Subject: Six-rotor drone for spraying crops

Hello,

We spray vegetables and rice on small, wet plots where a tractor can't go. We need a battery-powered six-rotor drone that carries 16 litres (16 kg) of spray, and we expect to take 300 a year.

It must run from the packs we already own, two per flight: 22.2 V, 22 Ah, 90 x 200 x 65 mm and 2.65 kg each, giving 44.4 V. Rated peak power is 15,774 W. With a full tank it must hover for at least 8 minutes, and it must be able to spray the tank out within 4 minutes. It works 1.5 to 3.5 m above the crop and should hold its height by itself. The spray should lie across the track, and nothing may drip once spraying stops. The structure must take 150 N of thrust at every rotor.

Our crews take off from farm tracks, so it may span at most 2.7 m over the turning propellers. Between fields it travels in a small van, in a space 1.2 x 1.2 m and 0.7 m high; aerials may come off for this. One person must be able to make it ready or pack it away without tools, and nothing heavy may drop on their hands. Two people lift it with its batteries in and the tank empty, so it may weigh 25 kg at most in that state.

Everything gets wet with pesticide and is rinsed in the evening. Filters clog daily. The crew must be able to clean the suction filter in the field, with the tank full and the drone standing on the ground.

Please send us a proposal, and tell us plainly where it falls short.

Regards,
Field operations

The designer's answer:

**What the craft has to carry**

I budget 21.5 kg with batteries and an empty tank. With 16 kg of spray it takes off at 37.5 kg, or 368 N, so each rotor hovers at 61 N. Two cases size the structure: 150 N up at a rotor, and a 3 g landing with a full tank on two legs, 3 x 368 / 2 = 552 N a leg.

**Rotor size against span, van and hover time**

Six 762 mm (30 inch) discs have 0.456 m² each and need about 2.7 kW of ideal hover power. If half the battery's power becomes that, the packs give 5.45 kW, or 123 A. Using 80% of 22 Ah gives 22 x 0.8 x 60 / 123 = 8.6 minutes.

Discs of 24 inch would need a quarter more power and hover 7 minutes, which fails. Discs of 34 inch would just fit the 2.7 m span. But their longer arms, hinged at the same place, would strike the ground when folded, and taller legs would be needed. I keep 30 inch. With the rotors 815 mm from the centre, neighbouring discs clear by 53 mm and the span is 2 x (815 + 381) = 2,392 mm.

**Which way the arms fold**

Each arm breaks 420 mm from the centre, with 395 mm from there to the rotor. Folded sideways, an arm with its 45 mm pod radius reaches 440 mm, but the next joint is only 420 mm away, so the arms would have to be stacked at different heights. Folded upward, they would stand well above 0.7 m. They therefore fold down by 95 degrees, and the pods stop about 60 mm above the ground.

This puts the hinge below the tube and the latch above it, which suits the loads. Thrust makes 150 x 0.395 = 59 N m and presses the upper faces together. The fork's face is set back 0.5 mm lower down, so the halves meet only 48 to 71 mm above the hinge. Even at 48 mm the hinge bolt takes just 1.2 kN, which is 12 MPa in double shear at 8 mm. The latch carries only the arm's own weight and landing shocks. Its hook is a 7 degree wedge that locks itself, and a spring takes up wear.

**An arm that stays where it is let go**

The outer arm's weight makes about 5.4 N m at the hinge. Disc springs press two friction washers with 1,900 N. At a friction of 0.25 and a mean radius of 7.15 mm, that gives 2 x 0.25 x 1,900 x 0.00715 = 6.8 N m. Raising the arm takes (5.4 + 6.8) / 0.395 = 31 N at the pod. If friction falls to 0.15 the arm sinks, but the brake still absorbs 6.8 J over the travel, against about 6.2 J for the fall.

**Tubes, sockets and hub**

The arms are 35 x 1 mm tubes of 7075 aluminium, sawn and drilled. The worst section is at the vertical root bolt, 128 mm from the centre: 150 x 687 mm = 103 N m on a net 747 mm³ gives 138 MPa. The hole's edge sees about three times that, 414 MPa against about 500 at yield, but fatigue needs a test. Carbon tube would be lighter; aluminium takes rivets and close holes without crushing or splitting.

The fold sockets and pods are milled from 6061, because hinge, pin holes and tube bore must agree. They are bonded, and riveted in close holes that keep the rotors upright. The hub is two laser-cut 2 mm plates, 40 mm apart, on sawn extruded clamps. Its covers are vacuum-formed ASA, which needs only simple moulds at 300 a year and asks for draft and rounded edges.

**Motor and propeller**

Each rotor is driven directly. The peak power takes 15,774 / (6 x 44.4) = 59 A a motor. A 100 rpm/V winding would need 48 V for it and give only 6 x 55 A x 44.4 V = 14.7 kW, so the motors are wound to 100 x 48 / 44.4 = 108 rpm/V. That gives 0.088 N m an ampere: 2.4 N m at 27 A for continuous running and 5.2 N m at 59 A. I estimate hover torque at 2 N m, so no reducer is needed.

Full packs stand at 50.4 V and would push 59 x (50.4 / 44.4)² = 76 A through fuses, plugs and speed controllers made for 60 A. The flight controller reads the packs' voltage, and I have it cap the throttle so that no motor gets more than 44.4 V. This also keeps the rotors below 44.4 x 108 = 4,800 rpm. Two 6901 bearings carry the 150 N of thrust, about a tenth of one bearing's static rating.

The blades swing back along the arm for the van. At 4,800 rpm a 68 g blade, with its centre of mass about 0.17 m out, pulls 0.068 x 0.17 x 503² = 2.9 kN. An 8 mm stainless spindle takes this in double shear between holder and cap, so no screw carries it. Shear is about 35 MPa and bending about 100, against some 240 at yield.

**Tank, packs and legs**

Packs hung at one side would need a counterweight. They lie instead above the tank, on its middle, behind two raised filler horns. That shape is one hollow piece in rotation-moulded HDPE. Mouldings of this kind shrink unevenly, so the eight mounting bosses are spun into jig-drilled holes afterwards.

Four 20 x 1 mm legs lean out 21 degrees to the skids. On landing, 552 N acts 52 mm outside the lower crossbar joint and gives 106 MPa. The tees and saddles on the tubes are moulded in glass-filled nylon, since one craft uses 4 to 16 of each.

**Spraying without a boom**

A boom as wide as the outer rotors would be 1.63 m long and need its own folds. Six nozzles hang under the pods instead. A key, a dog screw and a stepped cap set each fan across the track. Each passes 0.85 l/min at 3.5 bar; the 5 l/min pump sets the limit, so 16 litres take 3.2 minutes. Anti-drip valves sit at the nozzles. A 1 to 5 m radar under the tank measures height.

A cock and then the strainer hang under the tank's sump. With the cock shut, the strainer's cap and filter come out downward; the cap sits 83 mm above the ground and the filter needs 26 mm of drop.

**Leads through a folding joint**

Each arm's leads run inside the tube, 32 mm above the hinge, so folding draws out 32 x 1.66 = 53 mm. A coil in the inner tube stores at least 90 mm. Jaws in the outer socket and a clip in the hub take the pull off the plugs. Spray hoses run below the arms, with push-in couplers.

The packs feed one board in series. Every arm has its own 60 A fuse, so a short drops one motor and not six. Those fuses don't guard the leads between packs and board, so each pack's positive lead starts at a slow 300 A fuse, bonded to the front of its plug. It must pass 15,774 / 44.4 = 355 A at peak, and is bought to hold 400 A for ten seconds. The control set's power unit accepts six cells at most, so it hangs on the centre tap behind a diode.

**Building and servicing it**

The tank gets its fittings, pump and lower crossbars first. The upper crossbars come down over it with legs attached, then tray and skids. The hub floor, board, arms and top plate follow, then the folds, canopy, blades and packs. Four screws release the canopy.

**Check against the brief**

- 16 litres, two of your packs, 44.4 V: met. The tank holds about 17 litres, the tray has 202 mm between its lips for 200 mm packs, and 2 x 22.2 V = 44.4 V.
- Peak power 15,774 W: met at nominal voltage, 6 x 59.2 A x 44.4 V = 15.8 kW. Packs that sag below 44.4 V under load give less.
- Hover 8 minutes: 8.6 calculated, or 8.3 with the heavier parts estimate below. Both rest on a guessed efficiency, so this isn't shown until tested at 38.5 kg.
- Tank out in 4 minutes: 3.2 by pump rating, to be tested with hoses.
- Height 1.5 to 3.5 m: within the radar's range; holding it is to be tested.
- Spray across the track: met by the keyed nozzles. Evenness is to be tested, since the four inner nozzles run in two pairs, one behind the other.
- No drips: to be tested.
- 150 N a rotor: arm tube, hinge bolt and bearings hold by calculation; sockets, clamps, pods and fatigue to be tested.
- Span 2.7 m: met, 2.39 m.
- Van space: met, about 1.05 x 0.96 x 0.61 m with blades stowed and aerials off.
- One person, no tools: met; latches, blades, straps and aerials work by hand, and raising an arm takes 31 N. Arms that don't drop: met at a friction of 0.25, with 6.8 N m against 5.4. Below 0.20 they sink, and below 0.14 the brake can't absorb the fall; wet washers to be tested, and stronger springs fitted if they slip.
- 25 kg: met at 21.5 kg. My parts estimate runs about 1 kg higher, still inside; to be weighed.
- Filter cleaned with a full tank: met.
- Spray and rinsing: the hub is shielded and the frame anodised, but cooling air carries mist through the motors, and the guides in the folds leave a gap round the sleeves that leads to the hub. Coated stators and closed guides must be specified first; then to be tested.
- 300 a year: the processes suit it.

Weak spots still to be cured: on sagging packs I expect 103 to 113 N a rotor at most. That is the 88 to 97 N of a 100 rpm/V winding times 1.08², and the higher current's extra sag takes some of it away. After a rotor fails, four must carry 92 N each, so with a full tank the margin is 12 to 23% at best (9 to 20% with the extra kilogram), which may not be enough to steer with. This must be tested on a tether with one motor off, and I can't release the craft before it passes. If it fails, it needs stronger motors and propellers, or a smaller fill, which I would have to ask you about. There is no stop button; disarming from the handset stops the rotors, and pulling the battery plugs then isolates the craft. Before release, a risk assessment must show that this is enough, or a stop button with a contactor must be added.

design.py (build123d, millimetres) builds the pieces and their assembly, and ends with product, the parts list, where each made piece names the folder of its shop programs. Its other words: bodies: what moves as one, the first standing still; joins: how the copies of a body hold; joints: a tree, each at 0 in the pose drawn; stops: copies that meet at the end of a range; springs: their two ends; cables: drawn only; order: each copy with the way it comes from, and how far; show: about six seconds of the product at work; carries: the load of its use; yearly: how many are made in a year; spec: the ratings, loads, sizes and flows of such a product; drives: what moves each axis; tools: tool points with their payload; balances: it walks, flies, swims or balances. Part 1 of 4:

FILE: design.py
"""A six-rotor crop sprayer with a 16 litre tank and arms that fold down."""

import functools
import math

from build123d import *


# ---- Layout. X runs along the side arms, Y along the skids; the battery leads face -Y.
ARMS = 6
ARM_Z = 540  # height of the arms' axes
ROTOR_R = 815
FOLD_R = 420
ROTOR_ANGLES = (350, 330, 240, 131, 260, 264)
SPIN = (-1, 1, -1, 1, -1, 1)  # 1: anticlockwise from above
CLEARANCE = {3: 3.4, 4: 4.5}  # screw holes, ISO 273 medium
PITCH = {3: 0.5, 4: 0.7, 6: 1}
BOND = 0.2  # play of a bonded tube in its socket
LEAD_IN, BEVEL = 0.5, 0.8  # inside and outside the mouth of a socket
STRETCH = 0.8  # by which a rubber or foam bore grips its tube
CLOCKING = 4.1  # the holes of the rivets and root bolts that keep each rotor upright, within 0.4 degrees a joint

ARM_D, ARM_WALL = 35, 1
LEG_D, BAR_D, TUBE_WALL = 20, 18, 1
PLATE_T = 2

# ---- Hub, heights from the arms' axes
ROOT_R = 98  # inner end of an arm tube
CLAMP_R, CLAMP_LENGTH = 128, 56
CLAMP_HALF, CLAMP_GAP, CLAMP_POST, CLAMP_ARCH = 20, 0.5, 8, 2
CLAMP_BOLT_X, CLAMP_BOLT_Y = 20, 22
CLAMP_BOLTS = [(i * CLAMP_BOLT_X, j * CLAMP_BOLT_Y) for i in (-1, 1) for j in (-1, 1)]
PLATE_OUT = CLAMP_HALF + PLATE_T  # outer faces of the hub plates
PLATE_INSET, PLATE_CORNER, ACCESS_D = 12, 6, 150
PLATE_WINDOW_D, PLATE_WINDOW_Y, PLATE_EAR = 60, 105, 2
CLINCH = {3: (4.2, 6.3, 1.5), 4: (5.4, 7.9, 2)}  # shank, body and height of a self-clinching nut
HUB_APOTHEM, HUB_PANEL, HUB_CORNER = 174, 156, 10  # faces at the arms; recessed front and rear panels
SHELL_DRAFT, SHELL_WALL, SHELL_EDGE = 3, 1.7, 5
WASHER_D, WASHER_T, WASHER_SQUEEZE = 8, 1, 0.2  # rubber, as fitted; seals the covers' screws and takes up the scatter of a formed wall
POST_D, POST_LENGTH = 6, 15
TUB_FLOOR, SEAM_Z = -PLATE_OUT - POST_LENGTH - SHELL_WALL, 30
SEAM_LAP, SEAM_PLAY = 2.5, 0.6  # the canopy laps over the tub's rim and sheds spray
TUB_POSTS = [(i * 40, j * 75) for i in (-1, 1) for j in (-1, 1)]
CANOPY_POSTS = [(i * 132, j * 50) for i in (-1, 1) for j in (-1, 1)]
SHOULDER_Z, SHOULDER_DRAFT, CROWN_Z, CROWN_DRAFT = PLATE_OUT + POST_LENGTH + SHELL_WALL, 12, 72, 14
CROWN, CROWN_CORNER, CROWN_FOOT = [(52, 147), (106, 118), (118, 0)], 24, 4  # a quarter of the crown's outline at its foot
COLLAR_R, COLLAR_HOLE, COLLAR_D, COLLAR_IN, COLLAR_OUT = 175.3, 42, 46, 8, 9
WINDOW_D, WINDOW_Z, LENS_LENGTH = 7, -10, 9.5  # the status lamp's lens shuts its window in the front panel
GROMMET_HOLE, GROMMET_LIP, GROMMET_BARB, MAIN_LEAD_D = 12, 2, 0.6, 6.5
HARNESS_HOLE, HARNESS_D = 20, 10  # an XT60 plug passes the hole, and a slit grommet then grips the sleeve
SEAL_WIDE, SEAL_T, SEAL_SQUEEZE, SEAL_LEAD_IN = 4, 8, 1.5, 1  # foam round the leg sockets, squeezed by 27%, and the sockets' chamfer for it
MAIN_LEADS = [(-17, -130), (17, -130)]
LINK_LEADS = [(-9, -100), (9, -100)]
LOOM_HOLE = (-92, 36)
GROMMETS = MAIN_LEADS + LINK_LEADS
COAX_Y, COAX_Z, COAX_HOLE = (-20, 20), 25, 4

# ---- Distribution board and control set
BOARD_SIZE, BOARD_CLIP, BOARD_T, DECK_CLIP, DECK_T = 110, 15, 2, 31, 1.5
BOARD_SPACER, DECK_SPACER = 6, 10
BOARD_Z = -CLAMP_HALF + BOARD_SPACER
DECK_Z = BOARD_Z + BOARD_T + DECK_SPACER
BOARD_SCREWS = [(i * 49, j * 23) for i in (-1, 1) for j in (-1, 1)]
DECK_HOLES = [(i * 17, j * 27) for i in (-1, 1) for j in (-1, 1)]
OUTLET_XY, OUTLET_ANGLES = 43, (45, 135, 225, 315)  # twelve-cell outlets at the rear, six-cell at the front
ARM_SOCKETS = [(0, 9.5), (90, -9.5), (90, 9.5), (180, -9.5), (180, 9.5), (0, -9.5)]  # edge and place along it, arm by arm
ARM_SIDE = (1, 1, -1, -1, -1, 1)  # right or left
LEAD_CLIPS = [(80, 9.5, 0, 1), (30, 83, 15, -1), (64, -55, -135, 1)]  # for arms 1, 2 and 6: place, the leads' heading, and the hand on which the screw lies
ARM_CLIPS, LEAD_BOW = (0, 1, 1, 0, 2, 2), (84, -30)  # the left arms mirror them; the front arms' leads bow round the board's corner
P_CLIP_BORE, P_CLIP_WIDE, P_CLIP_BAND, P_CLIP_GAP, P_CLIP_SCREW, P_CLIP_END, BUNDLE_D = 8, 10, 1.2, 0.2, 12, 17, 9  # a clip squeezes its bundle's sleeve by 1
STANDOFF_D, STANDOFF_H, CLIP_WASHER_T = 7.1, 10, 0.8
LEAD_PADS_X, LEAD_PADS_Y, LEAD_HOLE = (-25.5, -8.5, 8.5, 25.5), -40, 4.6  # for 8 AWG
SENSE_X, SENSE_Y = 24, 45.5  # the socket that tells the flight controller the voltage of both packs
XT60_WIDE, XT60_THICK, XT60_LONG, XT60_PITCH, XT60_PIN, XT60_PLUG = 15.6, 8.1, 16, 7.2, 4.5, 9  # Amass XT60
PLUG_GRIP = 0.03  # a plug's interference in its socket
XT60_LEG, XT60_NOSE = 2.7, 15.4  # Amass XT60PW, which lies on the board
CONTROLLER, POWER_UNIT, AUX_UNIT, RECEIVER = (61, 45, 16), (54, 43, 15), (48, 35, 14), (40, 26, 12)
UNIT_R, STATUS_SIZE, STATUS_T = 107, 25, 8
GPS_STALK, GPS_R, GPS_H, GPS_PEG_D, GPS_PEG_Y = 18, 36, 14, 3, 7
MOUNT_R, MOUNT_LENGTH, MOUNT_WALL, MOUNT_TOP, MOUNT_WIDE, MOUNT_EAR, MOUNT_GRIP = 212, 28, 2, 29, 14, 9, 7
MOUNT_SCREW = (0, ARM_D / 2 + MOUNT_WALL + MOUNT_EAR / 2)
WHIP_X, WHIP_LENGTHS = (-8, 8), (168, 146)  # they unscrew from their jacks for the road; the leads stay on the jacks
SMA_D, SMA_PITCH, SMA_BARREL, SMA_ENGAGED, SMA_NUT, SMA_NUT_T = 6.35, 25.4 / 36, 11, 5, 8, 2  # SMA, 1/4-36 UNS
JACK_BODY, JACK_FERRULE, JACK_REACH, JACK_PLAY, JACK_Z = 8, 4, 12, 0.4, MOUNT_TOP - 2.5

# ---- Fold joint, about the point where its faces meet
FOLD_FLATS, FOLD_RIB, FOLD_LENGTH, FOLD_STOP, FOLD_BLEND = 39, 16, 52, 6, 5.5
FOLD_ANGLE = 95
RELIEF, RELIEF_TOP = 0.5, 16  # the fork's face is set back up to here: the halves meet only beside the catch, 48 to 71 above the hinge
GUIDE_D, GUIDE_ROOM = 17, 24  # the harness slides through a nylon bush in the fork
# In the tongue two set screws close two ribbed jaws on the harness's sleeve; with the jaws out, its XT60 plug passes their hole
JAW_HOLE, JAW_PLAY, JAW_LENGTH, JAW_GAP, JAW_FLANGE, JAW_FLANGE_T, JAW_RIB, JAW_RIBS = 18, 0.2, 8, 0.3, 22, 1.5, 0.6, (1.5, 5.5)
JAW_SCREW_X, JAW_SCREW_LENGTH, JAW_DIMPLE = FOLD_STOP / 2, 10, 8  # the screws' tips lie in dimples, this far from the axis
HINGE_Z, HINGE_D, LUG_R, LUG_BACK, FORK_BACK, FORK_WIDE, FORK_PLAY, FORK_ROOF = -32, 8, 10, 14, 20, 32, 0.2, -19
LAND, LAND_SLOPE = 6, math.tan(math.radians(FOLD_ANGLE - 90))  # the folded tongue's heel lies flat on this much of the fork's floor
LAND_DEEP = LUG_R * math.tan(math.radians(FOLD_ANGLE / 2))
FORK_FLOOR = LAND_DEEP - LAND * LAND_SLOPE
# The hinge's lock nut draws two pairs of disc springs up to 1900 N. Through the bush they clamp the tongue's two friction washers between
# the fork's cheek and a brake plate that is keyed in the fork. That gives 6.8 N m against the arm's 5.4, so it stays where it is let go;
# with friction at 0.15 in place of 0.25 it still takes up all the 6.2 J of a fall before the stop
FRICTION_D, FRICTION_T, BRAKE_T, BRAKE_PLAY = 19, 0.5, 2, 0.2
HINGE_DISC_T, HINGE_DISC_FREE, HINGE_SQUEEZE = 0.9, 1.25, 0.25  # DIN 2093 A 16; the squeeze of each pair
BUSH_D, BUSH_LENGTH, BUSH_PLAY = 12, 10.5, 0.03
BRAKE_Y = FOLD_RIB / 2 + FRICTION_T
BUSH_Y = BRAKE_Y + BRAKE_T
FORK_SLOT = BRAKE_Y + BUSH_Y + FORK_PLAY  # its play lies on the bush's side
CHEEK_Z, CHEEK_LENGTH, PAD_Z, PAD_LENGTH, LATCH_SLOT, SLOT_CORNER = 39, 20, 22, 38, 8.4, 3
PIN_D, PIN_PRESS, PIN_Z, CATCH_X, PIVOT_X = 4, 0.02, 31, -6, 12
REST_X, REST_Z = 4.5, 26  # the pin on which the latch rests while the arm is folded
LATCH_T, LATCH_TOP, LATCH_BOSS, HOOK_TIP, HOOK_ROOF, HOOK_NOSE, NOSE_Z = 7.7, 41, 4.5, 26.5, 35.5, -19, 35
# The hook's flank is an arc about a point below the pivot: a wedge of 7 degrees, which locks itself. The spring turns it in until it bears,
# up to 7 degrees earlier or later than drawn, and so takes up 0.27 either way of scatter and wear
HOOK_ECCENTRIC, HOOK_TAKE_UP = 2.2, math.radians(7)
LATCH_ANGLE = math.degrees(math.asin((PIN_Z - PAD_Z) / (PAD_LENGTH - PIVOT_X)))
SPRING_X, SPRING_D, SPRING_WIRE, SPRING_COILS, SPRING_FREE = 29, 5, 0.6, 12, 21.5
SPRING_POCKET, SPRING_FOOT, SPRING_HEAD = 5.5, 20, 37
FOLD_RIVET_X, KEEL, KEEL_END = 42, 4, -34  # no screw crosses the bore where the harness slides: the hanger's goes into a keel
KEEL_Z = -FOLD_FLATS / 2 - KEEL
HANGER_X, HANGER_POST, HANGER_HEAD, HOSE_Z, HOSE_D = -27, 8, 13, -51, 8

# ---- Pod, about the rotor's axis at the height of the arm's
POD_D, POD_BORE, POD_TOP, POD_RIM, POD_CEILING = 90, 85, 20, -13, 14.5
NECK_D, NECK_END, NECK_ROOT, NECK_BLEND, NECK_PASSAGE, POD_RIVET_X = 39.8, -87, -47, 6.5, 26, -70
BAND, BAND_GROOVE, BAND_ROOT = 10, 1.5, 38.4  # a band round the end of the neck
POD_CAVITY, BOSS_R, BOSS_D, BOSS_Z, BOSS_BLEND = 84.4, 36, 8, -11, 5.5
ESC_SIZE, ESC_EAR, ESC_SCREW_X, ESC_SCREW_Y = (39, 67, 19), 3, 24, 14  # its heat plate lies on the ceiling, in thermal paste
MOTOR_SEAT_D, MOTOR_SEAT_Z = 8.5, 17  # the motor's screws are sunk above it
MOTOR_PCD, SHAFT_ROOM, PHASE_X, PHASE_Y, PHASE_HOLE = 36, 21, 31, (-7, 0, 7), 4.5
COVER_D, COVER_Z, COVER_WALL, COVER_DRAFT, COVER_POST, PIN_DRAFT = 84.6, -22, 2, 6, 7.4, 1
COVER_RIB, COVER_RIB_TOP = 1, -6
DROP_SOCKET_D, DROP_SOCKET_END, DROP_TOP, DROP_END, DROP_HOLE_Z, DROP_HOLE = 22.5, -85, -57, -158, -98, 11
# Every fan stands across the track, along X: a key in the cover's socket clocks the drop tube, the dog of the nozzle's screw enters a close hole in it,
# the cap locks on its body in steps of 60 degrees, and two flats hold the tip with its slit in line with the cap's wings
DROP_NOTCH, DOG_D, DOG_LENGTH, DOG_THREAD, BAYONET_LUG, TIP_D, TIP_FLATS = 3, 2, 1.5, 6.5, 4, 10, 8
LAMP_X, LAMP_STEM, LAMP_SIZE, LAMP_H = -27, 12, (36, 18), 12
NOZZLE_TOP, NOZZLE_SCREW_Z, VALVE_Z, NOZZLE_CAP_Z, NOZZLE_TIP_Z = -143, -150, -176, -190, -225
NOZZLE_D, NOZZLE_STEM, NOZZLE_BOSS, NOZZLE_SEAT = 21, 17, 14, -208
BAYONET_D, BAYONET_Z, BAYONET_H = 21, -200, 3  # the lugs' ways into their pockets in the cap aren't drawn
COUPLER_X, COUPLER_Z, COUPLER_TILT, COUPLER_LENGTH = -57, -58, 22, 38

# ---- Motor: 81 x 20 stator, 36 slots, 42 poles
MOTOR_D, STATOR_D, STATOR_BORE, STACK_Z, STACK, SLOTS, POLES = 89, 81, 44, 25.5, 20, 36, 42
YOKE_D, TOOTH_W, SHOE_T, SLOT_MOUTH, COIL_END = 54, 3.2, 1.5, 1.6, 2.5
AIR_GAP, RING_BORE, RING_Z, RING_TOP, MAGNET_W = 0.3, 86, 24.5, 50.5, 5
BASE_T, SPIGOT_D, SPIGOT_Z, SHOULDER_D = 2, 28, 18.5, 48
SPIGOT_RELIEF = 0.2  # under spigot and lower bearing: the motor seats on its flange alone, and its screws don't clamp the bearings
REGISTER_DEEP = POD_TOP - SPIGOT_Z + SPIGOT_RELIEF
BEARING_BORE, BEARING_D, BEARING_W, BEARING_RACE = 12, 24, 6, 15.8  # 6901-2RS
BEARING_Z = (SPIGOT_Z, 38)
BELL_UNDER, BELL_RIM, BELL_TOP, BELL_BOSS_Z, BELL_BOSS_D = 49, 52, 54, 46.5, 32
BELL_SKIRT_BORE, RING_PRESS = 81, 0.07  # the ring is pressed on 4 deep with retaining compound, and grips harder as the bell warms
VENTS, VENT_D, VENT_R = 10, 12, 31  # air goes in at the bell, through the slots, and is flung out under the ring
SHAFT_SEAT, SHAFT_PRESS, SHAFT_HEAD, SHAFT_HEAD_T, SHAFT_END = 15, 0.03, 18, 2, 15.5
FLANGE_D, FLANGE_TOP = 32, 56  # the holder's screws clamp the shaft's flange to the bell, warm or cold
CLIP_GROOVE, CLIP_SLOT, CLIP_T = 11.5, 1.1, 1  # DIN 471, 12 mm

# ---- Propeller, 30 x 10.9 inch
PROP_R, BLADE_PIVOT, HOLDER_WIDE, HOLDER_BOSS, HOLDER_PCD = 381, 30, 24, 32, 24
HOLDER_FLOOR, HOLDER_CAP_T, ROOT_T, ROOT_WIDE, ROOT_NECK = 5.5, 2, 6.5, 22, 27
SPINDLE_D, SPINDLE_PRESS, SPINDLE_PLAY, SPINDLE_HEAD, SPINDLE_HEAD_T, SPINDLE_THREAD = 8, 0.03, 0.04, 11, 1.5, 8.5
SHIM_D, SHIM_T, WIDE_WASHER_D, WIDE_WASHER_T = 18, 0.5, 12, 1
DISC_D, DISC_T, DISC_FREE, DISC_FITTED, DISC_SEAT_D = 16, 0.6, 1.05, 0.8, 14  # DIN 2093 B 16, 330 N: 0.4 N m of friction holds a blade's 0.09 N m
DISC_Z = ROOT_T + 3 * SHIM_T
HOLDER_GAP = DISC_Z + DISC_FITTED
BLADE_ANGLE = 180 - math.degrees(math.asin((HOLDER_BOSS + ROOT_WIDE) / 2 / BLADE_PIVOT))
BLADE_ROWS = [  # from the pivot: distance, chord, thickness, pitch angle, sweep, rise
    (21, 19, 5.6, 0, 0, 0), (30, 22, 6, 2, 0, 0), (48, 36, 6.4, 13, -2, 0), (72, 55, 6.4, 20, -5, 0.5), (105, 66, 6, 19, -6, 1.5),
    (150, 63, 5, 14.5, -5, 3), (205, 54, 4, 11, -3, 5), (265, 43, 3, 8.5, -2, 7), (320, 31, 2.2, 7.5, -2, 9), (PROP_R - BLADE_PIVOT, 17, 1.4, 7, -5, 10)]
AEROFOIL = [(0.5, 0), (0.44, 0.36), (0.2, 0.62), (-0.15, 0.5), (-0.42, 0.2), (-0.5, 0), (-0.42, -0.08), (-0.15, -0.2), (0.2, -0.38), (0.44, -0.28)]

# ---- Landing gear
SKID_X, SKID_LENGTH, SLEEVE_D, SLEEVE_LENGTH = 313, 510, 34, 155
SKID_Z = SLEEVE_D / 2
LEG_Y, LEG_LEAN = 70, 21
LEG_SIN, LEG_COS = math.sin(math.radians(LEG_LEAN)), math.cos(math.radians(LEG_LEAN))
BAR_Z = (152, 369)  # lower and upper crossbars
TEE_WALL, TEE_LENGTH, TEE_REACH, TEE_BOSS, TEE_FLATS, TEE_BOLT, BORE_DRAFT = 2, 38, 40, 8, 25, 30, 0.5
TEE_BLEND = 2
BAR_START = 17  # from a leg's axis to its crossbar's end
LEG_START = LEG_D / 2 + TEE_WALL  # along a leg, from the skid's axis
LEG_TOP = (ARM_Z - PLATE_OUT - SKID_Z) / LEG_COS
TEE_AT = [(z - SKID_Z) / LEG_COS for z in BAR_Z]
BAR_HALF = [SKID_X - at * LEG_SIN - BAR_START for at in TEE_AT]
SOCKET_X = SKID_X - LEG_TOP * LEG_SIN
SOCKET_IN, SOCKET_OUT, SOCKET_WIDE, SOCKET_CORNER = -19, 23, 32, 5
SOCKET_FLOOR, SOCKET_SHOULDER, SOCKET_BOLT, SOCKET_END, SOCKET_D = 7, 18, 36, 48, 27  # along the leg, from the plate
SOCKET_SCREWS = [(x, j * 11.5) for x in (-14, 18) for j in (-1, 1)]
SADDLE_H, SADDLE_PAD, SADDLE_GAP = 12, 14, 0.5
SADDLE_X = (48, 105)  # on the lower and upper crossbars

# ---- Tank
# It hangs on bosses that are spun into jig-drilled holes, so shrinkage doesn't move them; each screw tightens on its insert's brass face
TANK_BOSS_D, TANK_BOSS_T, TANK_BOSS_HOLE, TANK_BOSS_DEEP, TANK_THREAD = 18, 4, 12, 10, 10.5
TANK_BOTTOM, TANK_TOP, TANK_HALF, TANK_FLAT, TANK_SIDE_R, TANK_WALL = BAR_Z[0] + SADDLE_H + PLATE_T + TANK_BOSS_T, 365, 144, 76, 210, 3
TANK_END, TANK_CREASE, TANK_CHIN, TANK_CORNER, TANK_EDGE, TANK_RIM = 195, 275, 130, 24, 18, 6
TANK_WAIST = TANK_BOTTOM + math.sqrt(TANK_SIDE_R**2 - (TANK_SIDE_R - TANK_HALF + TANK_FLAT) ** 2)
HORN_TOP, HORN_TIP, HORN_BACK, HORN_FRONT, HORN_EDGE = 398, 288, 108, 200, 12
FILLER_X, FILLER_Y, FILLER_D, FILLER_TOP, FILLER_MOUTH, FILLER_HOLE = 240, -154, 60, 428, 45, 50  # S60 x 6 neck (DIN 61)
FILLER_SEAT, SEAT_RAMP = 406, (202, 182)  # each horn rises to a pad under its filler
HORN = [(62, 358), (122, 268), (HORN_TIP, 370), (HORN_TIP, FILLER_SEAT), (SEAT_RAMP[0], FILLER_SEAT), (SEAT_RAMP[1], HORN_TOP), (100, HORN_TOP)]
CAP_D, CAP_SKIRT, CAP_T, FILLER_PITCH = 72, 18, 4, 6
GROOVE_R, GROOVE_DEEP, CHANNEL_WIDE = 22, 10, 36
CHANNEL_Z = BAR_Z[1] - SADDLE_H - TANK_BOSS_T
NOTCH_WIDE, NOTCH_DEEP, NOTCH_Z = 34, 26, 310
INSERT_D, INSERT_LENGTH, INSERT_HOLE = 5, 6, 8
FLOOR_BOSSES = [(i * SADDLE_X[0], j * LEG_Y) for i in (-1, 1) for j in (-1, 1)]
TOP_BOSSES = [(i * SADDLE_X[1], j * LEG_Y) for i in (-1, 1) for j in (-1, 1)]
SPARE_INSERTS = [(i * 37, y) for i in (-1, 1) for y in (-116, -94)]
# The outlet lies flush in the floor of a sump, so the pump draws no air until the sump shows. Under it hangs a cock, and under that the strainer:
# with the cock shut, its cap and filter come out downward, and with the hose pulled off the pump the cock drains the tank
DRAIN, SUMP_Z, SUMP_D, SUMP_EDGE, SUMP_SLOT = (8, 38), 160, 32, 8, 48
DRAIN_HOLE, DRAIN_D, DRAIN_BORE, DRAIN_Z = 16, 24, 10, 150
DRAIN_THREAD, DRAIN_THREAD_LENGTH, SUCTION_D = 13.16, 9, 10  # G1/4
COCK_LENGTH, COCK_FLATS, COCK_BORE, COCK_BALL, COCK_STEM, COCK_NECK, COCK_HIGH, COCK_HANDLE, COCK_TURN = 42, 20, 8, 11.2, 5, 17, 27, 24, 90
COCK_Z = DRAIN_Z + DRAIN_THREAD_LENGTH - COCK_LENGTH / 2
STRAINER_TOP, STRAINER_FOOT, STRAINER_D, STRAINER_PORT_Z, STRAINER_REACH = COCK_Z - COCK_LENGTH / 2, 88, 28, 97, 28
STRAINER_BORE, STRAINER_CEILING, STRAINER_THREAD, STRAINER_PITCH, STRAINER_THREAD_LENGTH, STRAINER_CAP_T = 22, 114, 24, 1.5, 5, 5
FILTER_D, FILTER_WALL = 18, 1

# ---- Pump, sensors and batteries
PUMP_TRAY, PUMP_Y, PUMP_Z, PUMP_HEAD, PUMP_CASE, PUMP_END = (128, 164), -22, 140, -60, -34, 62
PUMP_SCREWS = [(x, PUMP_Y + j * 20) for x in (-22, 30) for j in (-1, 1)]
INLET_Z, DELIVERY_Y, DELIVERY_Z, METER_X, METER_LENGTH = 130, -55, 127, -20, 56
RADAR, RADAR_SIZE, RADAR_SCREW = (58, 36), (36, 44, 18), 15
MANIFOLD_X, MANIFOLD_D, MANIFOLD_REACH, MANIFOLD_SCREWS = 146, 15, 22, [(-11, -11), (11, 11)]
BATTERY, BATTERY_X, TERMINAL, TERMINAL_Z = (90, 200, 65), 45.5, (60, 22, 20), 10
PLUG_SIZE, PLUG_NOSE, POLE_PITCH = (44, 20, 24), 14, 20
FUSE_SIZE = (22, 20, 24)  # on the front of each battery plug, at its positive pole
BATTERY_TRAY, STRAP_Y, STRAP_WIDE, STRAP_T, STRAP_SLOT = (232, 206), 35, 25, 1.5, 4
TRAY_LIP, TRAY_BEND, TRAY_CORNER = 12, 2, 4  # lips at both ends stop the packs from sliding
MAT, MAT_T, MAT_CORNER = (86, 190), 2, 8
TRAY_Z = BAR_Z[1] + SADDLE_H + PLATE_T
BATTERY_Z = TRAY_Z + MAT_T
STRAP_X = BATTERY_X + BATTERY[0] / 2
TRAY_WINDOW, TRAY_WINDOWS = (64, 40), [(i * BATTERY_X, y) for i in (-1, 1) for y in (-62, 0, 62)]

UP = (Align.CENTER, Align.CENTER, Align.MIN)
DOWN = (Align.CENTER, Align.CENTER, Align.MAX)


# ================================================================ Features
def ring_of(radius, count=4, start=45):
    turns = [math.radians(start + 360 * k / count) for k in range(count)]
    return [(radius * math.cos(t), radius * math.sin(t)) for t in turns]


def level(z, facing=1):
    """A plane at height z that faces up or down; its y is mirrored if it faces down."""
    return Plane((0, 0, z), x_dir=(1, 0, 0), z_dir=(0, 0, facing))


def circles(plane, spots, d):
    with BuildSketch(plane) as sketch:
        with Locations(*spots):
            Circle(d / 2)
    return sketch.sketch


def outline(points, plane=Plane.XZ):
    with BuildSketch(plane) as sketch:
        Polygon(*points, align=None)
    return sketch.sketch


def boss(plane, d, height, spots=((0, 0),), taper=0):
    extrude(circles(plane, spots, d), amount=height, taper=taper)


def bore(plane, d, depth, spots=((0, 0),), taper=0):
    """Flat-bottomed holes, from the plane into the piece behind it."""
    extrude(circles(plane, spots, d), amount=depth, dir=-plane.z_dir, taper=taper, mode=Mode.SUBTRACT)


def pierce(plane, d, spots=((0, 0),), reach=60):
    extrude(circles(plane, spots, d), amount=reach, both=True, mode=Mode.SUBTRACT)


def tap(plane, d, depth, spots):
    """Blind tapped holes, drilled three pitches deeper than the thread."""
    bore(plane, d, depth, spots)
    bore(plane, d - PITCH[d], depth + 3 * PITCH[d], spots)


def lead_in(plane, d):
    bore(plane, d + 2 * LEAD_IN, LEAD_IN, taper=45)


def corners_at(sketch, *spots):
    return [min(sketch.vertices(), key=lambda v: math.hypot(v.X - x, v.Y - y)) for x, y in spots]


def seam(part, a, b):
    """The edges along which two bodies of a part meet."""
    room, skins = a.bounding_box(), (a.shell(), b.shell())
    near = [e for e in part.edges() if all(low - 1 < v < high + 1 for low, v, high in zip(room.min, e @ 0.5, room.max))]
    return [e for e in near if all(skin.distance_to(e @ 0.5) < 1e-3 for skin in skins)]


def sleeve(d, hole, length):
    with BuildPart() as part:
        boss(Plane.XY, d, length)
        bore(level(length), hole, length)
    return part.part


# ================================================================ Hub
def hub_plan(inset, corner, hollow=0):
    """Twelve sides, with the front and rear ones set back between the arms."""
    apothem, panel, side = HUB_APOTHEM - inset, HUB_PANEL - inset, HUB_APOTHEM * math.tan(math.radians(15)) - inset
    sin, cos = math.sin(math.radians(60)), math.cos(math.radians(60))
    quarter = ring_of(apothem / math.cos(math.radians(15)), 12, 15)[:2] + [(apothem * cos - side * sin, apothem * sin + side * cos), ((panel * cos - side) / sin, panel)]
    half = [(x, -y) for x, y in quarter[::-1]] + quarter
    with BuildSketch() as plan:
        Polygon(*half, *[(-x, -y) for x, y in half], align=None)
        fillet(corners_at(plan, *[(i * quarter[-1][0], j * panel) for i in (-1, 1) for j in (-1, 1)]), hollow or corner)
        fillet(corners_at(plan, *[(i * x, j * y) for x, y in quarter[:-1] for i in (-1, 1) for j in (-1, 1)]), corner)
    return plan.sketch


def round_hub(spots, radius):
    return [tuple((Rot(0, 0, 360 / ARMS * k) * Pos(radius + x, y)).position)[:2] for k in range(ARMS) for x, y in spots]


ROOT_BOLTS = round_hub([(0, 0)] + CLAMP_BOLTS, CLAMP_R)
LEG_SCREWS = [(i * (SOCKET_X + x), j * LEG_Y + y) for i in (1, -1) for j in (-1, 1) for x, y in SOCKET_SCREWS]
LEG_SEATS = [Rot(0, 0, turn) * Pos(SOCKET_X, j * LEG_Y) for turn in (0, 180) for j in (-1, 1)]
MANIFOLD_HOLES = [(i * MANIFOLD_X + x, y) for i in (1, -1) for x, y in MANIFOLD_SCREWS]
CLIPPED = [(side, *LEAD_CLIPS[n]) for side, n in zip(ARM_SIDE, ARM_CLIPS)]
BUNDLES = [Pos(side * x, y) * Rot(0, 0, 90 + side * (way - 90)) for side, x, y, way, _ in CLIPPED]  # X along each arm's leads in their clip
CLIP_SEATS = [bundle * Rot(0, 0, 90 * side * hand) for bundle, (side, *_, hand) in zip(BUNDLES, CLIPPED)]  # X toward the clip's screw
CLIP_SCREWS = [tuple((seat * Pos(P_CLIP_SCREW, 0)).position)[:2] for seat in CLIP_SEATS]


def make_lower_plate():
    """With an ear over each leg socket."""
    with BuildPart() as plate:
        extrude(hub_plan(PLATE_INSET, PLATE_CORNER), amount=PLATE_T)
        for seat in LEG_SEATS:
            extrude(seat * socket_plan(PLATE_EAR), amount=PLATE_T)
        pierce(Plane.XY, CLINCH[4][0], ROOT_BOLTS)
        pierce(Plane.XY, CLINCH[3][0], BOARD_SCREWS)
        pierce(Plane.XY, STANDOFF_D, CLIP_SCREWS)
        pierce(Plane.XY, CLEARANCE[4], LEG_SCREWS)
        pierce(Plane.XY, CLEARANCE[3], TUB_POSTS + MANIFOLD_HOLES)
        pierce(Plane.XY, GROMMET_HOLE, GROMMETS)
        pierce(Plane.XY, HARNESS_HOLE, [LOOM_HOLE])
        pierce(Plane.XY, PLATE_WINDOW_D, [(0, PLATE_WINDOW_Y)])
    return plate.part


def make_upper_plate():
    with BuildPart() as plate:
        extrude(hub_plan(PLATE_INSET, PLATE_CORNER), amount=PLATE_T)
        pierce(Plane.XY, ACCESS_D)
        pierce(Plane.XY, CLEARANCE[4], ROOT_BOLTS)
        pierce(Plane.XY, CLEARANCE[3], CANOPY_POSTS + [(0, UNIT_R)])
        pierce(Plane.XY, GPS_PEG_D + 0.2, [(0, UNIT_R + GPS_PEG_Y)])
    return plate.part


def clamp_section():
    """Half a tube clamp: two posts and an arch with a flat crown, the tube's axis at the origin."""
    half = CLAMP_BOLT_Y + CLAMP_POST / 2
    with BuildSketch() as section:
        Circle(ARM_D / 2 + CLAMP_ARCH)
        with Locations((-CLAMP_BOLT_Y, 0), (0, 0), (CLAMP_BOLT_Y, 0)):
            Rectangle(CLAMP_POST, 2 * CLAMP_HALF)
        Circle(ARM_D / 2, mode=Mode.SUBTRACT)
        with Locations((0, CLAMP_GAP)):
            Rectangle(2 * half, CLAMP_HALF, align=(Align.CENTER, Align.MIN), mode=Mode.INTERSECT)
        fillet(corners_at(section, (CLAMP_POST - half, CLAMP_HALF / 3), (half - CLAMP_POST, CLAMP_HALF / 3)), CLAMP_ARCH)
    return section.sketch


def make_root_clamp():
    with BuildPart() as clamp:
        extrude(Plane.YZ * clamp_section(), amount=CLAMP_LENGTH / 2, both=True)
        pierce(Plane.XY, CLEARANCE[4], CLAMP_BOLTS)
        pierce(Plane.XY, CLOCKING)
    return clamp.part


def drafted(plan, start, end, draft, edge):
    """A body from one height to another that narrows as it goes, with its far edge rounded."""
    with BuildPart() as body:
        extrude(level(start, 1 if end > start else -1) * plan, amount=abs(end - start), taper=draft)
        fillet(body.edges().group_by(Axis.Z)[-1 if end > start else 0], edge)
    return body.part


def rim_plan(inset):
    return hub_plan(inset - SEAM_Z * math.tan(math.radians(SHELL_DRAFT)), HUB_CORNER - inset, HUB_CORNER / 2 + inset)


def tub_body(inset):
    return drafted(rim_plan(inset), SEAM_Z, TUB_FLOOR + inset, SHELL_DRAFT, SHELL_EDGE - inset)


def arm_face(k):
    """The plane at the tub's outer face, square to arm k."""
    return Plane(Rot(0, 0, 360 / ARMS * k) * Plane.YZ.offset(HUB_APOTHEM).location)


def socket_plan(play=0):
    with BuildSketch() as plan:
        with Locations(((SOCKET_IN + SOCKET_OUT) / 2, 0)):
            RectangleRounded(SOCKET_OUT - SOCKET_IN + 2 * play, SOCKET_WIDE + 2 * play, SOCKET_CORNER + play)
    return plan.sketch


LEG_WINDOWS = [seat * socket_plan(1) for seat in LEG_SEATS]


def make_tub():
    with BuildPart() as tub:
        add(tub_body(0))
        add(tub_body(SHELL_WALL), mode=Mode.SUBTRACT)
        for k in range(ARMS):
            pierce(arm_face(k), COLLAR_HOLE, reach=8)
        pierce(arm_face(3), COAX_HOLE, [(y, COAX_Z) for y in COAX_Y], reach=8)
        pierce(Plane.XZ.offset(HUB_PANEL), WINDOW_D, [(0, WINDOW_Z)], reach=8)
        for window in LEG_WINDOWS:
            extrude(Pos(0, 0, TUB_FLOOR) * window, amount=2 * SHELL_WALL, mode=Mode.SUBTRACT)
        pierce(level(TUB_FLOOR), GROMMET_HOLE, GROMMETS, reach=3)
        pierce(level(TUB_FLOOR), HARNESS_HOLE, [LOOM_HOLE], reach=3)
        pierce(level(TUB_FLOOR), CLEARANCE[3], TUB_POSTS + MANIFOLD_HOLES, reach=3)
    return tub.part


def make_leg_seal():
    """Sticks on the tub's floor and hugs a leg socket."""
    with BuildPart() as seal:
        extrude(socket_plan(SEAL_WIDE), amount=SEAL_T)
        extrude(socket_plan(-SEAL_SQUEEZE), amount=SEAL_T, mode=Mode.SUBTRACT)
    return seal.part


def canopy_body(inset):
    half = [(x, -y) for x, y in CROWN[:-1]] + CROWN[::-1]
    with BuildSketch() as crown:
        Polygon(*half, *[(-x, -y) for x, y in half], align=None)
        fillet(crown.vertices(), CROWN_CORNER)
        offset(amount=-inset)
    flare = SHELL_WALL + SEAM_PLAY + SEAM_LAP * math.tan(math.radians(SHOULDER_DRAFT))
    with BuildPart() as body:
        add(drafted(rim_plan(inset - flare), SEAM_Z - SEAM_LAP, SHOULDER_Z - inset, SHOULDER_DRAFT, SHELL_EDGE - inset))
        add(drafted(crown.sketch, SEAM_Z + CROWN_FOOT, CROWN_Z - inset, CROWN_DRAFT, SHELL_EDGE - inset))
    return body.part


def make_canopy():
    with BuildPart() as canopy:
        add(canopy_body(0))
        add(canopy_body(SHELL_WALL), mode=Mode.SUBTRACT)
        pierce(level(SHOULDER_Z), CLEARANCE[3], CANOPY_POSTS, reach=3)
    return canopy.part


def make_collar():
    """A rubber bush that closes the tub round an arm."""
    r = (ARM_D - STRETCH) / 2
    with BuildPart() as collar:
        revolve(outline([(r, -COLLAR_IN), (COLLAR_HOLE / 2 - 1, -COLLAR_IN), (COLLAR_HOLE / 2, 2 - COLLAR_IN), (COLLAR_HOLE / 2, 0), (COLLAR_D / 2, 0),
                         (COLLAR_D / 2 - 0.5, COLLAR_OUT / 2), (r + 1.5, COLLAR_OUT), (r, COLLAR_OUT)]), Axis.Z)
    return collar.part


def clipped_square(clip):
    half = BOARD_SIZE / 2
    with BuildSketch() as square:
        Rectangle(2 * half, 2 * half)
        chamfer(square.vertices(), clip)
    return square.sketch


def make_power_board():
    with BuildPart() as board:
        extrude(clipped_square(BOARD_CLIP), amount=BOARD_T)
        pierce(Plane.XY, 3.2, BOARD_SCREWS)
        pierce(Plane.XY, LEAD_HOLE, [(x, LEAD_PADS_Y) for x in LEAD_PADS_X])
        with PolarLocations(OUTLET_XY * math.sqrt(2), 4, OUTLET_ANGLES[0]):
            with GridLocations(0, XT60_PITCH, 1, 2):
                Hole(XT60_PIN / 2)
        for edge, along in ARM_SOCKETS:
            pierce(Plane.XY.rotated((0, 0, edge)), XT60_LEG, [(BOARD_SIZE / 2 - XT60_NOSE, along + j * XT60_PITCH / 2) for j in (-1, 1)])
    return board.part


def make_board_deck():
    with BuildPart() as deck:
        extrude(clipped_square(DECK_CLIP), amount=DECK_T)
        pierce(Plane.XY, CLEARANCE[3], BOARD_SCREWS + DECK_HOLES)
    return deck.part


def make_antenna_mount():
    """A split band round the left arm. Two aerial jacks go in from its bore, into square pockets that keep them from turning."""
    outside = ARM_D / 2 + MOUNT_WALL
    with BuildPart() as mount:
        with BuildSketch(Plane.YZ):
            Circle(outside)
            Rectangle(MOUNT_WIDE, MOUNT_TOP, align=(Align.CENTER, Align.MIN))
            Rectangle(outside + MOUNT_EAR, MOUNT_GRIP, align=(Align.MIN, Align.CENTER))
            Circle(ARM_D / 2, mode=Mode.SUBTRACT)
            Rectangle(outside + MOUNT_EAR, 1.5, align=(Align.MIN, Align.CENTER), mode=Mode.SUBTRACT)
        extrude(amount=MOUNT_LENGTH / 2, both=True)
        for x, y in zip(WHIP_X, COAX_Y):
            with Locations((x, 0)):
                Box(JACK_BODY + JACK_PLAY, JACK_BODY + JACK_PLAY, JACK_Z, align=UP, mode=Mode.SUBTRACT)
            with Locations((x, math.copysign(JACK_REACH / 2, y))):
                Box(JACK_FERRULE + JACK_PLAY, JACK_REACH + JACK_PLAY, JACK_Z - (JACK_BODY - JACK_FERRULE - JACK_PLAY) / 2, align=UP, mode=Mode.SUBTRACT)
        bore(level(MOUNT_TOP), SMA_D + JACK_PLAY, MOUNT_TOP - JACK_Z, [(x, 0) for x in WHIP_X])
        pierce(Plane.XY, CLEARANCE[3], [MOUNT_SCREW])
    return mount.part


# ================================================================ Arms
INNER_LENGTH = FOLD_R - FOLD_STOP - ROOT_R
ROOT_HOLE, FORK_HOLE = CLAMP_R - ROOT_R, FOLD_R - FOLD_RIVET_X - ROOT_R
OUTER_LENGTH = ROTOR_R + NECK_ROOT - FOLD_R - FOLD_STOP
OUTER_HOLES = (FOLD_RIVET_X - FOLD_STOP, OUTER_LENGTH + POD_RIVET_X - NECK_ROOT)
LEG_LENGTH = LEG_TOP - SOCKET_FLOOR - LEG_START
LEG_HOLES = [at - LEG_START for at in (TEE_BOLT, *TEE_AT, LEG_TOP - SOCKET_BOLT)]


def tube(d, wall, length, holes=(), hole=0):
    """A tube up Z from the origin, with cross holes along Y."""
    with BuildPart() as part:
        with BuildSketch():
            Circle(d / 2)
            Circle(d / 2 - wall, mode=Mode.SUBTRACT)
        extrude(amount=length)
        if holes:
            pierce(Plane.XZ, hole, [(0, z) for z in holes])
    return part.part


def make_inner_tube():
    with BuildPart() as inner:
        add(tube(ARM_D, ARM_WALL, INNER_LENGTH, [ROOT_HOLE], CLOCKING))
        pierce(Plane.YZ, CLOCKING, [(0, FORK_HOLE)])  # the rivets lie level, where the tube is least stressed
    return inner.part


def make_outer_tube():
    return tube(ARM_D, ARM_WALL, OUTER_LENGTH, OUTER_HOLES, CLOCKING)


def fold_section(top=0, lug=0, keel=0):
    """The sockets' octagon, with a rib up to top, and below a lug of that width or a keel of that depth."""
    a, b = FOLD_FLATS / 2, FOLD_RIB / 2
    with BuildSketch() as section:
        Polygon((a, b), (b, a), (-b, a), (-a, b), (-a, -b), (keel - b, -a - keel), (b - keel, -a - keel), (a, -b), align=None)
        if top:
            Rectangle(FOLD_RIB, top, align=(Align.CENTER, Align.MIN))
            fillet(corners_at(section, (b, a), (-b, a)), FOLD_BLEND)
        if lug:
            Rectangle(lug, LUG_R - HINGE_Z, align=(Align.CENTER, Align.MAX))
            fillet(corners_at(section, (lug / 2, lug / 2 - a - b), (-lug / 2, lug / 2 - a - b)), FOLD_BLEND)
    return section.sketch


def open_slot(wide, end, way):
    """A slot along the socket that ends at that height, and is open upward or downward."""
    with BuildSketch() as slot:
        with Locations((0, end + way * FOLD_FLATS / 2)):
            RectangleRounded(wide, FOLD_FLATS, SLOT_CORNER)
    return slot.sketch


def fork_slot():
    return Pos(FORK_SLOT / 2 - BRAKE_Y, 0) * open_slot(FORK_SLOT, FORK_ROOF, -1)


def make_fold_fork():
    """The inner half of a fold: hinge fork and stop below, catch posts above, and between them the harness's guide."""
    end, foot = Plane((-FOLD_LENGTH, 0, 0), z_dir=(-1, 0, 0)), HINGE_Z - LUG_R
    with BuildPart() as fork:
        extrude(Plane.YZ * fold_section(), amount=-FOLD_LENGTH)
        chamfer(fork.faces().sort_by(Axis.X)[0].edges(), BEVEL)
        extrude(Plane.YZ * fold_section(keel=KEEL), amount=KEEL_END)
        extrude(Plane.YZ * fold_section(CHEEK_Z, FORK_WIDE), amount=-FORK_BACK)
        extrude(circles(Plane.XZ, [(0, HINGE_Z)], 2 * LUG_R), amount=FORK_WIDE / 2, both=True)
        extrude(Plane.YZ.offset(-FORK_FLOOR) * fork_slot(), amount=FORK_FLOOR + LUG_R, mode=Mode.SUBTRACT)
        extrude(outline([(-LAND_DEEP, foot), (-FORK_FLOOR, foot), (-FORK_FLOOR, foot + LAND)], Plane.XZ.offset(BRAKE_Y)), amount=FORK_SLOT, dir=(0, 1, 0), mode=Mode.SUBTRACT)
        extrude(Plane.YZ * open_slot(LATCH_SLOT, PAD_Z, 1), amount=-FORK_BACK, mode=Mode.SUBTRACT)
        bore(end, ARM_D + BOND, FOLD_LENGTH - FOLD_STOP)
        with Locations((0, 0, HINGE_Z + LUG_R)):
            Box(2 * RELIEF, FOLD_FLATS, RELIEF_TOP - HINGE_Z - LUG_R, align=UP, mode=Mode.SUBTRACT)
        bore(end, HARNESS_HOLE, FOLD_LENGTH)
        bore(Plane.YZ, GUIDE_ROOM, FOLD_STOP - PLATE_T)
        lead_in(end, ARM_D + BOND)
        pierce(Plane.XZ, HINGE_D + BUSH_PLAY, [(0, HINGE_Z)])
        bore(Plane.XZ, BUSH_D, FORK_WIDE / 2, [(0, HINGE_Z)])
        pierce(Plane.XZ, PIN_D - PIN_PRESS, [(CATCH_X, PIN_Z)])
        pierce(Plane.XZ, CLOCKING, [(-FOLD_RIVET_X, 0)])
        bore(level(KEEL_Z, -1), 3, -KEEL_Z, [(HANGER_X, 0)])
    return fork.part


def make_fold_tongue():
    """The outer half of a fold: hinge tongue below, latch cheeks and spring seat above."""
    end = Plane.YZ.offset(FOLD_LENGTH)
    with BuildPart() as tongue:
        extrude(Plane.YZ * fold_section(), amount=FOLD_LENGTH)
        chamfer(tongue.faces().sort_by(Axis.X)[-1].edges(), BEVEL)
        extrude(Plane.YZ * fold_section(PAD_Z), amount=PAD_LENGTH)
        extrude(Plane.YZ * fold_section(CHEEK_Z), amount=CHEEK_LENGTH)
        extrude(Plane.YZ * fold_section(CHEEK_Z, FOLD_RIB), amount=LUG_BACK)
        extrude(circles(Plane.XZ, [(0, HINGE_Z)], 2 * LUG_R), amount=FOLD_RIB / 2, both=True)
        extrude(Plane.YZ * open_slot(LATCH_SLOT, PAD_Z, 1), amount=CHEEK_LENGTH, mode=Mode.SUBTRACT)
        bore(end, ARM_D + BOND, FOLD_LENGTH - FOLD_STOP)
        bore(end, JAW_HOLE, FOLD_LENGTH)
        pierce(Plane.XZ, 3, [(JAW_SCREW_X, 0)])
        lead_in(end, ARM_D + BOND)
        bore(level(PAD_Z), SPRING_POCKET, PAD_Z - SPRING_FOOT, [(SPRING_X, 0)])
        pierce(Plane.XZ, HINGE_D + 0.05, [(0, HINGE_Z)])
        pierce(Plane.XZ, PIN_D - PIN_PRESS, [(PIVOT_X, PIN_Z), (REST_X, REST_Z)])
        pierce(Plane.XZ, CLOCKING, [(FOLD_RIVET_X, 0)])
    return tongue.part


def jaw_seat():
    """The room for the sleeve in a pair of jaws, with two ribs that bite into it and a flared mouth."""
    r, start = HARNESS_D / 2, -2 * JAW_FLANGE_T
    ribs = [point for x in JAW_RIBS for point in ((x - 1, r), (x - 0.3, r - JAW_RIB), (x + 0.3, r - JAW_RIB), (x + 1, r))]
    with BuildPart() as seat:
        revolve(outline([(start, 0), (start, r - start / 2), (0, r), *ribs, (JAW_LENGTH + 1, r), (JAW_LENGTH + 1, 0)]), Axis.X)
    return seat.part


def make_harness_jaw():
    """Half a clamp, along X; its flange lies on the tongue's face, and the dimple for its set screw faces up."""
    with BuildPart() as flange:
        with BuildSketch(level(JAW_GAP)):
            Rectangle(JAW_FLANGE_T, 2 * JAW_FLANGE, align=(Align.MAX, Align.CENTER))
        extrude(amount=JAW_FLANGE / 2, taper=1)
        extrude(circles(Plane.YZ, [(0, 0)], JAW_FLANGE), amount=-JAW_FLANGE_T, mode=Mode.INTERSECT)
    with BuildPart() as jaw:
        with BuildSketch(level(JAW_GAP)):
            with Locations((-JAW_FLANGE_T, 0)):
                Rectangle(JAW_FLANGE_T + JAW_LENGTH, 2 * JAW_FLANGE, align=(Align.MIN, Align.CENTER))
        extrude(amount=JAW_FLANGE / 2, taper=1)
        extrude(circles(Plane.YZ, [(0, 0)], JAW_HOLE - JAW_PLAY), amount=JAW_LENGTH, both=True, mode=Mode.INTERSECT)
        add(flange.part)
        add(jaw_seat(), mode=Mode.SUBTRACT)
        bore(level(JAW_HOLE / 2), 3 + JAW_PLAY, JAW_HOLE / 2 - JAW_DIMPLE, [(JAW_SCREW_X, 0)])
    return jaw.part


BUSH_PROFILE = [((BUSH_D - BUSH_PLAY) / 2 - 0.3, 0), ((BUSH_D - BUSH_PLAY) / 2, 0.3), ((BUSH_D - BUSH_PLAY) / 2, BUSH_LENGTH)]


def make_hinge_bush():
    """Slides in one cheek of the fork, and passes the disc springs' force on to the brake plate."""
    with BuildPart() as bush:
        revolve(outline([(0, 0), *BUSH_PROFILE, (0, BUSH_LENGTH)]), Axis.Z)
        pierce(Plane.XY, HINGE_D + BUSH_PLAY)
    return bush.part


def make_brake_plate():
    """About the hinge. Its back edge lies along the fork's floor and land, so it can't turn, and nor can bush, springs and bolt behind it."""
    floor, land = BRAKE_PLAY - FORK_FLOOR, BRAKE_PLAY - LAND_DEEP
    with BuildPart() as plate:
        with BuildSketch() as plan:
            Polygon((0, LUG_R), (floor, LUG_R), (floor, LAND - LUG_R), (land, -LUG_R), (0, -LUG_R), align=None)
            fillet(corners_at(plan, (floor, LUG_R), (land, -LUG_R)), 1)
            Circle(LUG_R)
            Circle((HINGE_D + 0.3) / 2, mode=Mode.SUBTRACT)
        extrude(amount=BRAKE_T)
    return plate.part

def latch_profile():
    """A wedging hook with a sloping nose that rides over the catch pin as the arm is raised, a heel for the rest pin, and a thumb tail."""
    centre, belly = PIN_Z - HOOK_ECCENTRIC, PIN_Z - LATCH_BOSS
    flank = math.hypot(PIVOT_X - CATCH_X, HOOK_ECCENTRIC) + PIN_D / 2
    tip, root = [(PIVOT_X - math.sqrt(flank**2 - (z - centre) ** 2), z) for z in (HOOK_TIP, HOOK_ROOF)]
    rest = PIN_Z + (REST_Z - PIN_Z) * math.cos(HOOK_TAKE_UP) + (PIVOT_X - REST_X) * math.sin(HOOK_TAKE_UP) + PIN_D / 2
    throat, waist = (CATCH_X + PIN_D, HOOK_ROOF), (CHEEK_LENGTH + 1, PIN_Z)
    heel = [(REST_X + i * PIN_D / 2, rest) for i in (-1, 1)]
    rounded = [(PAD_LENGTH, LATCH_TOP), (HOOK_NOSE, LATCH_TOP), (PIVOT_X - 2, belly), (PIVOT_X + 3, belly)]
    with BuildSketch() as profile:
        with BuildLine():
            RadiusArc(tip, root, flank)
            Polyline(root, throat, *heel, *rounded[2:], waist, (PAD_LENGTH, PIN_Z), *rounded[:2], (HOOK_NOSE, NOSE_Z), (tip[0] - 1, HOOK_TIP), tip)
        make_face()
        fillet(corners_at(profile, root, throat, *heel), PIN_D / 2 - 0.3)
        fillet(corners_at(profile, waist, *rounded), 3)
    return profile.sketch


def make_latch():
    with BuildPart() as latch:
        extrude(Plane.XZ * latch_profile(), amount=LATCH_T / 2, both=True)
        pierce(Plane.XZ, PIN_D + 0.05, [(PIVOT_X, PIN_Z)])
        bore(level(PIN_Z, -1), SPRING_POCKET, SPRING_HEAD - PIN_Z, [(SPRING_X, 0)])
    return latch.part


def make_latch_spring():
    return sleeve(SPRING_D, SPRING_D - 2 * SPRING_WIRE, SPRING_HEAD - SPRING_FOOT)


HANGER_EYE = KEEL_Z - HOSE_Z
HANGER_SEAT_D, HANGER_SEAT = 6, 20
HANGER_PROFILE = [(HANGER_POST / 2, 0), (HANGER_POST / 2, HANGER_EYE - 8.5), (HANGER_HEAD / 2, HANGER_EYE - 5.5), (HANGER_HEAD / 2, HANGER_EYE + 6)]


def make_hanger():
    """A hose eye, screwed under the fork's keel through its own eye; it hangs up its own Z."""
    length = HANGER_PROFILE[-1][1]
    with BuildPart() as hanger:
        revolve(outline([(0, 0), *HANGER_PROFILE, (0, length)]), Axis.Z)
        pierce(Plane.XY, CLEARANCE[3])
        bore(level(length), HANGER_SEAT_D, length - HANGER_SEAT)
        pierce(Plane.YZ, HOSE_D + 0.5, [(0, HANGER_EYE)])
    return hanger.part


# ================================================================ Pod and motor
COVER_SCREWS, MOTOR_SCREWS, HOLDER_SCREWS = ring_of(BOSS_R), ring_of(MOTOR_PCD / 2), ring_of(HOLDER_PCD / 2)
ESC_SCREWS = [(i * ESC_SCREW_X, i * ESC_SCREW_Y) for i in (-1, 1)]
PHASE_HOLES = [(PHASE_X, y) for y in PHASE_Y]
BLADE_PIVOTS = [(-BLADE_PIVOT, 0), (BLADE_PIVOT, 0)]
COVER_THREAD, MOTOR_THREAD = 7, 9


def pod_plan(end):
    with BuildSketch() as plan:
        Circle(POD_D / 2)
        Rectangle(-end, FOLD_FLATS, align=(Align.MAX, Align.CENTER))
        x = -math.sqrt(POD_D**2 - FOLD_FLATS**2) / 2
        fillet(corners_at(plan, (x, FOLD_FLATS / 2), (x, -FOLD_FLATS / 2)), NECK_BLEND)
    return plan.sketch


def pod_cavity():
    """The room for the speed controller, between four screw bosses."""
    with BuildSketch() as cavity:
        Circle(POD_CAVITY / 2)
        with PolarLocations(BOSS_R + BOSS_D, 4, 45):
            SlotCenterToCenter(2 * BOSS_D, BOSS_D, mode=Mode.SUBTRACT)
        offset(amount=-BOSS_BLEND)
        offset(amount=BOSS_BLEND)
    return cavity.sketch


def neck_section():
    with BuildSketch() as section:
        Circle(NECK_D / 2)
        Rectangle(FOLD_FLATS, NECK_D, mode=Mode.INTERSECT)
    return section.sketch


def make_pod():
    end = Plane((NECK_END, 0, 0), z_dir=(-1, 0, 0))
    with BuildPart() as pod:
        extrude(Pos(0, 0, POD_RIM) * pod_plan(NECK_ROOT), amount=POD_TOP - POD_RIM)
        with Locations((NECK_ROOT, 0, 0)):
            Box(-NECK_ROOT / 2, FOLD_FLATS, 2 * POD_TOP, align=(Align.MIN, Align.CENTER, Align.CENTER))
        extrude(Plane.YZ.offset(NECK_END) * neck_section(), amount=NECK_ROOT - NECK_END)
        revolve(outline([(NECK_END, NECK_D / 2 - BEVEL), (NECK_END + 2 * BEVEL, NECK_D / 2 + BEVEL), (NECK_END, NECK_D / 2 + BEVEL)]), Axis.X, mode=Mode.SUBTRACT)
        with Locations(Plane.YZ.offset(NECK_END + BAND)):
            add(sleeve(NECK_D + 1, BAND_ROOT, BAND_GROOVE), mode=Mode.SUBTRACT)
        bore(level(BOSS_Z), POD_BORE, NECK_D)
        extrude(Pos(0, 0, BOSS_Z) * pod_cavity(), amount=POD_CEILING - BOSS_Z, mode=Mode.SUBTRACT)
        bore(end, ARM_D + BOND, NECK_ROOT - NECK_END)
        bore(end, NECK_PASSAGE, -NECK_END - BOSS_R)
        lead_in(end, ARM_D + BOND)
        bore(level(POD_TOP), SPIGOT_D + 0.05, REGISTER_DEEP)
        pierce(Plane.XY, SHAFT_ROOM)
        pierce(Plane.XY, CLEARANCE[4], MOTOR_SCREWS)
        bore(level(POD_CEILING, -1), MOTOR_SEAT_D, MOTOR_SEAT_Z - POD_CEILING, MOTOR_SCREWS)
        pierce(Plane.XY, PHASE_HOLE, PHASE_HOLES)
        pierce(Plane.XY, 3, ESC_SCREWS)
        tap(level(BOSS_Z, -1), 3, COVER_THREAD, COVER_SCREWS)
        pierce(Plane.XZ, CLOCKING, [(POD_RIVET_X, 0)])
    return pod.part


def taper(length):
    return length * math.tan(math.radians(BORE_DRAFT))


def make_pod_cover():
    """The dish under the pod, with the socket for the drop tube; crossed ribs lead a knock on the nozzle to the screws."""
    rim, floor, w = COVER_D / 2, COVER_Z + COVER_WALL, COVER_WALL
    foot, mouth, seat = rim - (BOSS_Z - COVER_Z) * math.tan(math.radians(COVER_DRAFT)), DROP_SOCKET_D / 2, (BAR_D + BOND) / 2
    root, flare, web = mouth + taper(COVER_Z - DROP_SOCKET_END), 4, DROP_TOP + w / 2
    with BuildPart() as ribs:
        with BuildSketch(level(COVER_RIB_TOP, -1)):
            for angle in (45, 135):
                Rectangle(COVER_D, COVER_RIB, rotation=angle)
        extrude(amount=COVER_RIB_TOP - web, taper=-BORE_DRAFT)
        revolve(outline([(0, web), (root - w, web), (root - w / 2, COVER_Z - 2 * flare), (root + flare - w / 4, floor - w / 2), (BOSS_R, floor - w / 2), (BOSS_R, BOSS_Z - 1),
                         (BOSS_R - BOSS_D * 0.75, BOSS_Z - 1), (root, COVER_RIB_TOP), (0, COVER_RIB_TOP)]), Axis.Z, mode=Mode.INTERSECT)
    with BuildPart() as cover:
        with BuildSketch(Plane.XZ) as section:
            Polygon((0, DROP_TOP), (seat, DROP_TOP), (seat + taper(DROP_TOP - DROP_SOCKET_END), DROP_SOCKET_END), (mouth, DROP_SOCKET_END),
                    (root, COVER_Z - 2 * flare), (root + flare, COVER_Z), (foot, COVER_Z), (rim, BOSS_Z), (rim - w, BOSS_Z), (foot - w + 0.2, floor),
                    (root + flare - 1.2, floor), (root - w, COVER_Z - 2 * flare + 0.5), (root - w - 0.5, DROP_TOP + w), (0, DROP_TOP + w), align=None)
            fillet(corners_at(section, (foot, COVER_Z)), w + 0.5)
            fillet(corners_at(section, (foot - w, floor), (root + flare - 1.2, floor)), w / 2)
        revolve(axis=Axis.Z)
        add(ribs.part)
        boss(Plane((-seat - w / 4, 0, DROP_TOP), z_dir=(1, 0, 0)), DROP_NOTCH - BOND / 2, 2 * w)  # the key for the drop tube's notch
        boss(level(BOSS_Z, -1), COVER_POST, BOSS_Z - floor + w / 2, COVER_SCREWS, taper=-1)
        bore(level(COVER_Z, -1), CLEARANCE[3], BOSS_Z - COVER_Z, COVER_SCREWS, taper=-PIN_DRAFT)
        pierce(Plane.XY, LAMP_STEM + BOND, [(LAMP_X, 0)])
    return cover.part


DROP_HOLES = [(DROP_NOTCH, DROP_TOP), (DROP_HOLE, DROP_HOLE_Z), (DOG_D + 0.1, NOZZLE_SCREW_Z)]  # in one line, toward the hub


def make_drop_tube():
    with BuildPart() as drop:
        add(tube(BAR_D, TUBE_WALL, DROP_TOP - DROP_END))
        for d, z in DROP_HOLES:
            bore(Plane.YZ, d, BAR_D, [(0, z - DROP_END)])
    return drop.part


STACK_TOP = STACK_Z + STACK
BASE_TOP_PROFILE = [(STATOR_BORE / 2 - 0.03 - LEAD_IN, STACK_TOP), (STATOR_BORE / 2 - 0.03, STACK_TOP - LEAD_IN), (STATOR_BORE / 2 - 0.03, STACK_Z),
                    (SHOULDER_D / 2, STACK_Z), (SHOULDER_D / 2, POD_TOP + BASE_T), (MOTOR_D / 2, POD_TOP + BASE_T)]
BASE_FOOT_PROFILE = [(SPIGOT_D / 2 - 0.3, SPIGOT_Z), (SPIGOT_D / 2, SPIGOT_Z + 0.3), (SPIGOT_D / 2, POD_TOP), (MOTOR_D / 2, POD_TOP)]
BASE_BORE_PROFILE = [(BEARING_D / 2 + 0.3, SPIGOT_Z), (BEARING_D / 2, SPIGOT_Z + 0.3), (BEARING_D / 2, BEARING_Z[1] + BEARING_W),
                     (SHAFT_ROOM / 2, BEARING_Z[1] + BEARING_W), (SHAFT_ROOM / 2, STACK_TOP)]


def make_motor_base():
    """Carries the stator outside and both bearings inside; its lip takes the thrust."""
    with BuildPart() as base:
        revolve(outline(BASE_TOP_PROFILE + BASE_FOOT_PROFILE[::-1] + BASE_BORE_PROFILE), Axis.Z)
        tap(level(POD_TOP, -1), 4, MOTOR_THREAD, MOTOR_SCREWS)
        pierce(Plane.XY, PHASE_HOLE, PHASE_HOLES)
    return base.part


SPACER_D, SPACER_LENGTH = BEARING_D - 0.1, BEARING_Z[1] - BEARING_Z[0] - BEARING_W


def make_bearing_spacer():
    return sleeve(SPACER_D, SHAFT_ROOM, SPACER_LENGTH)
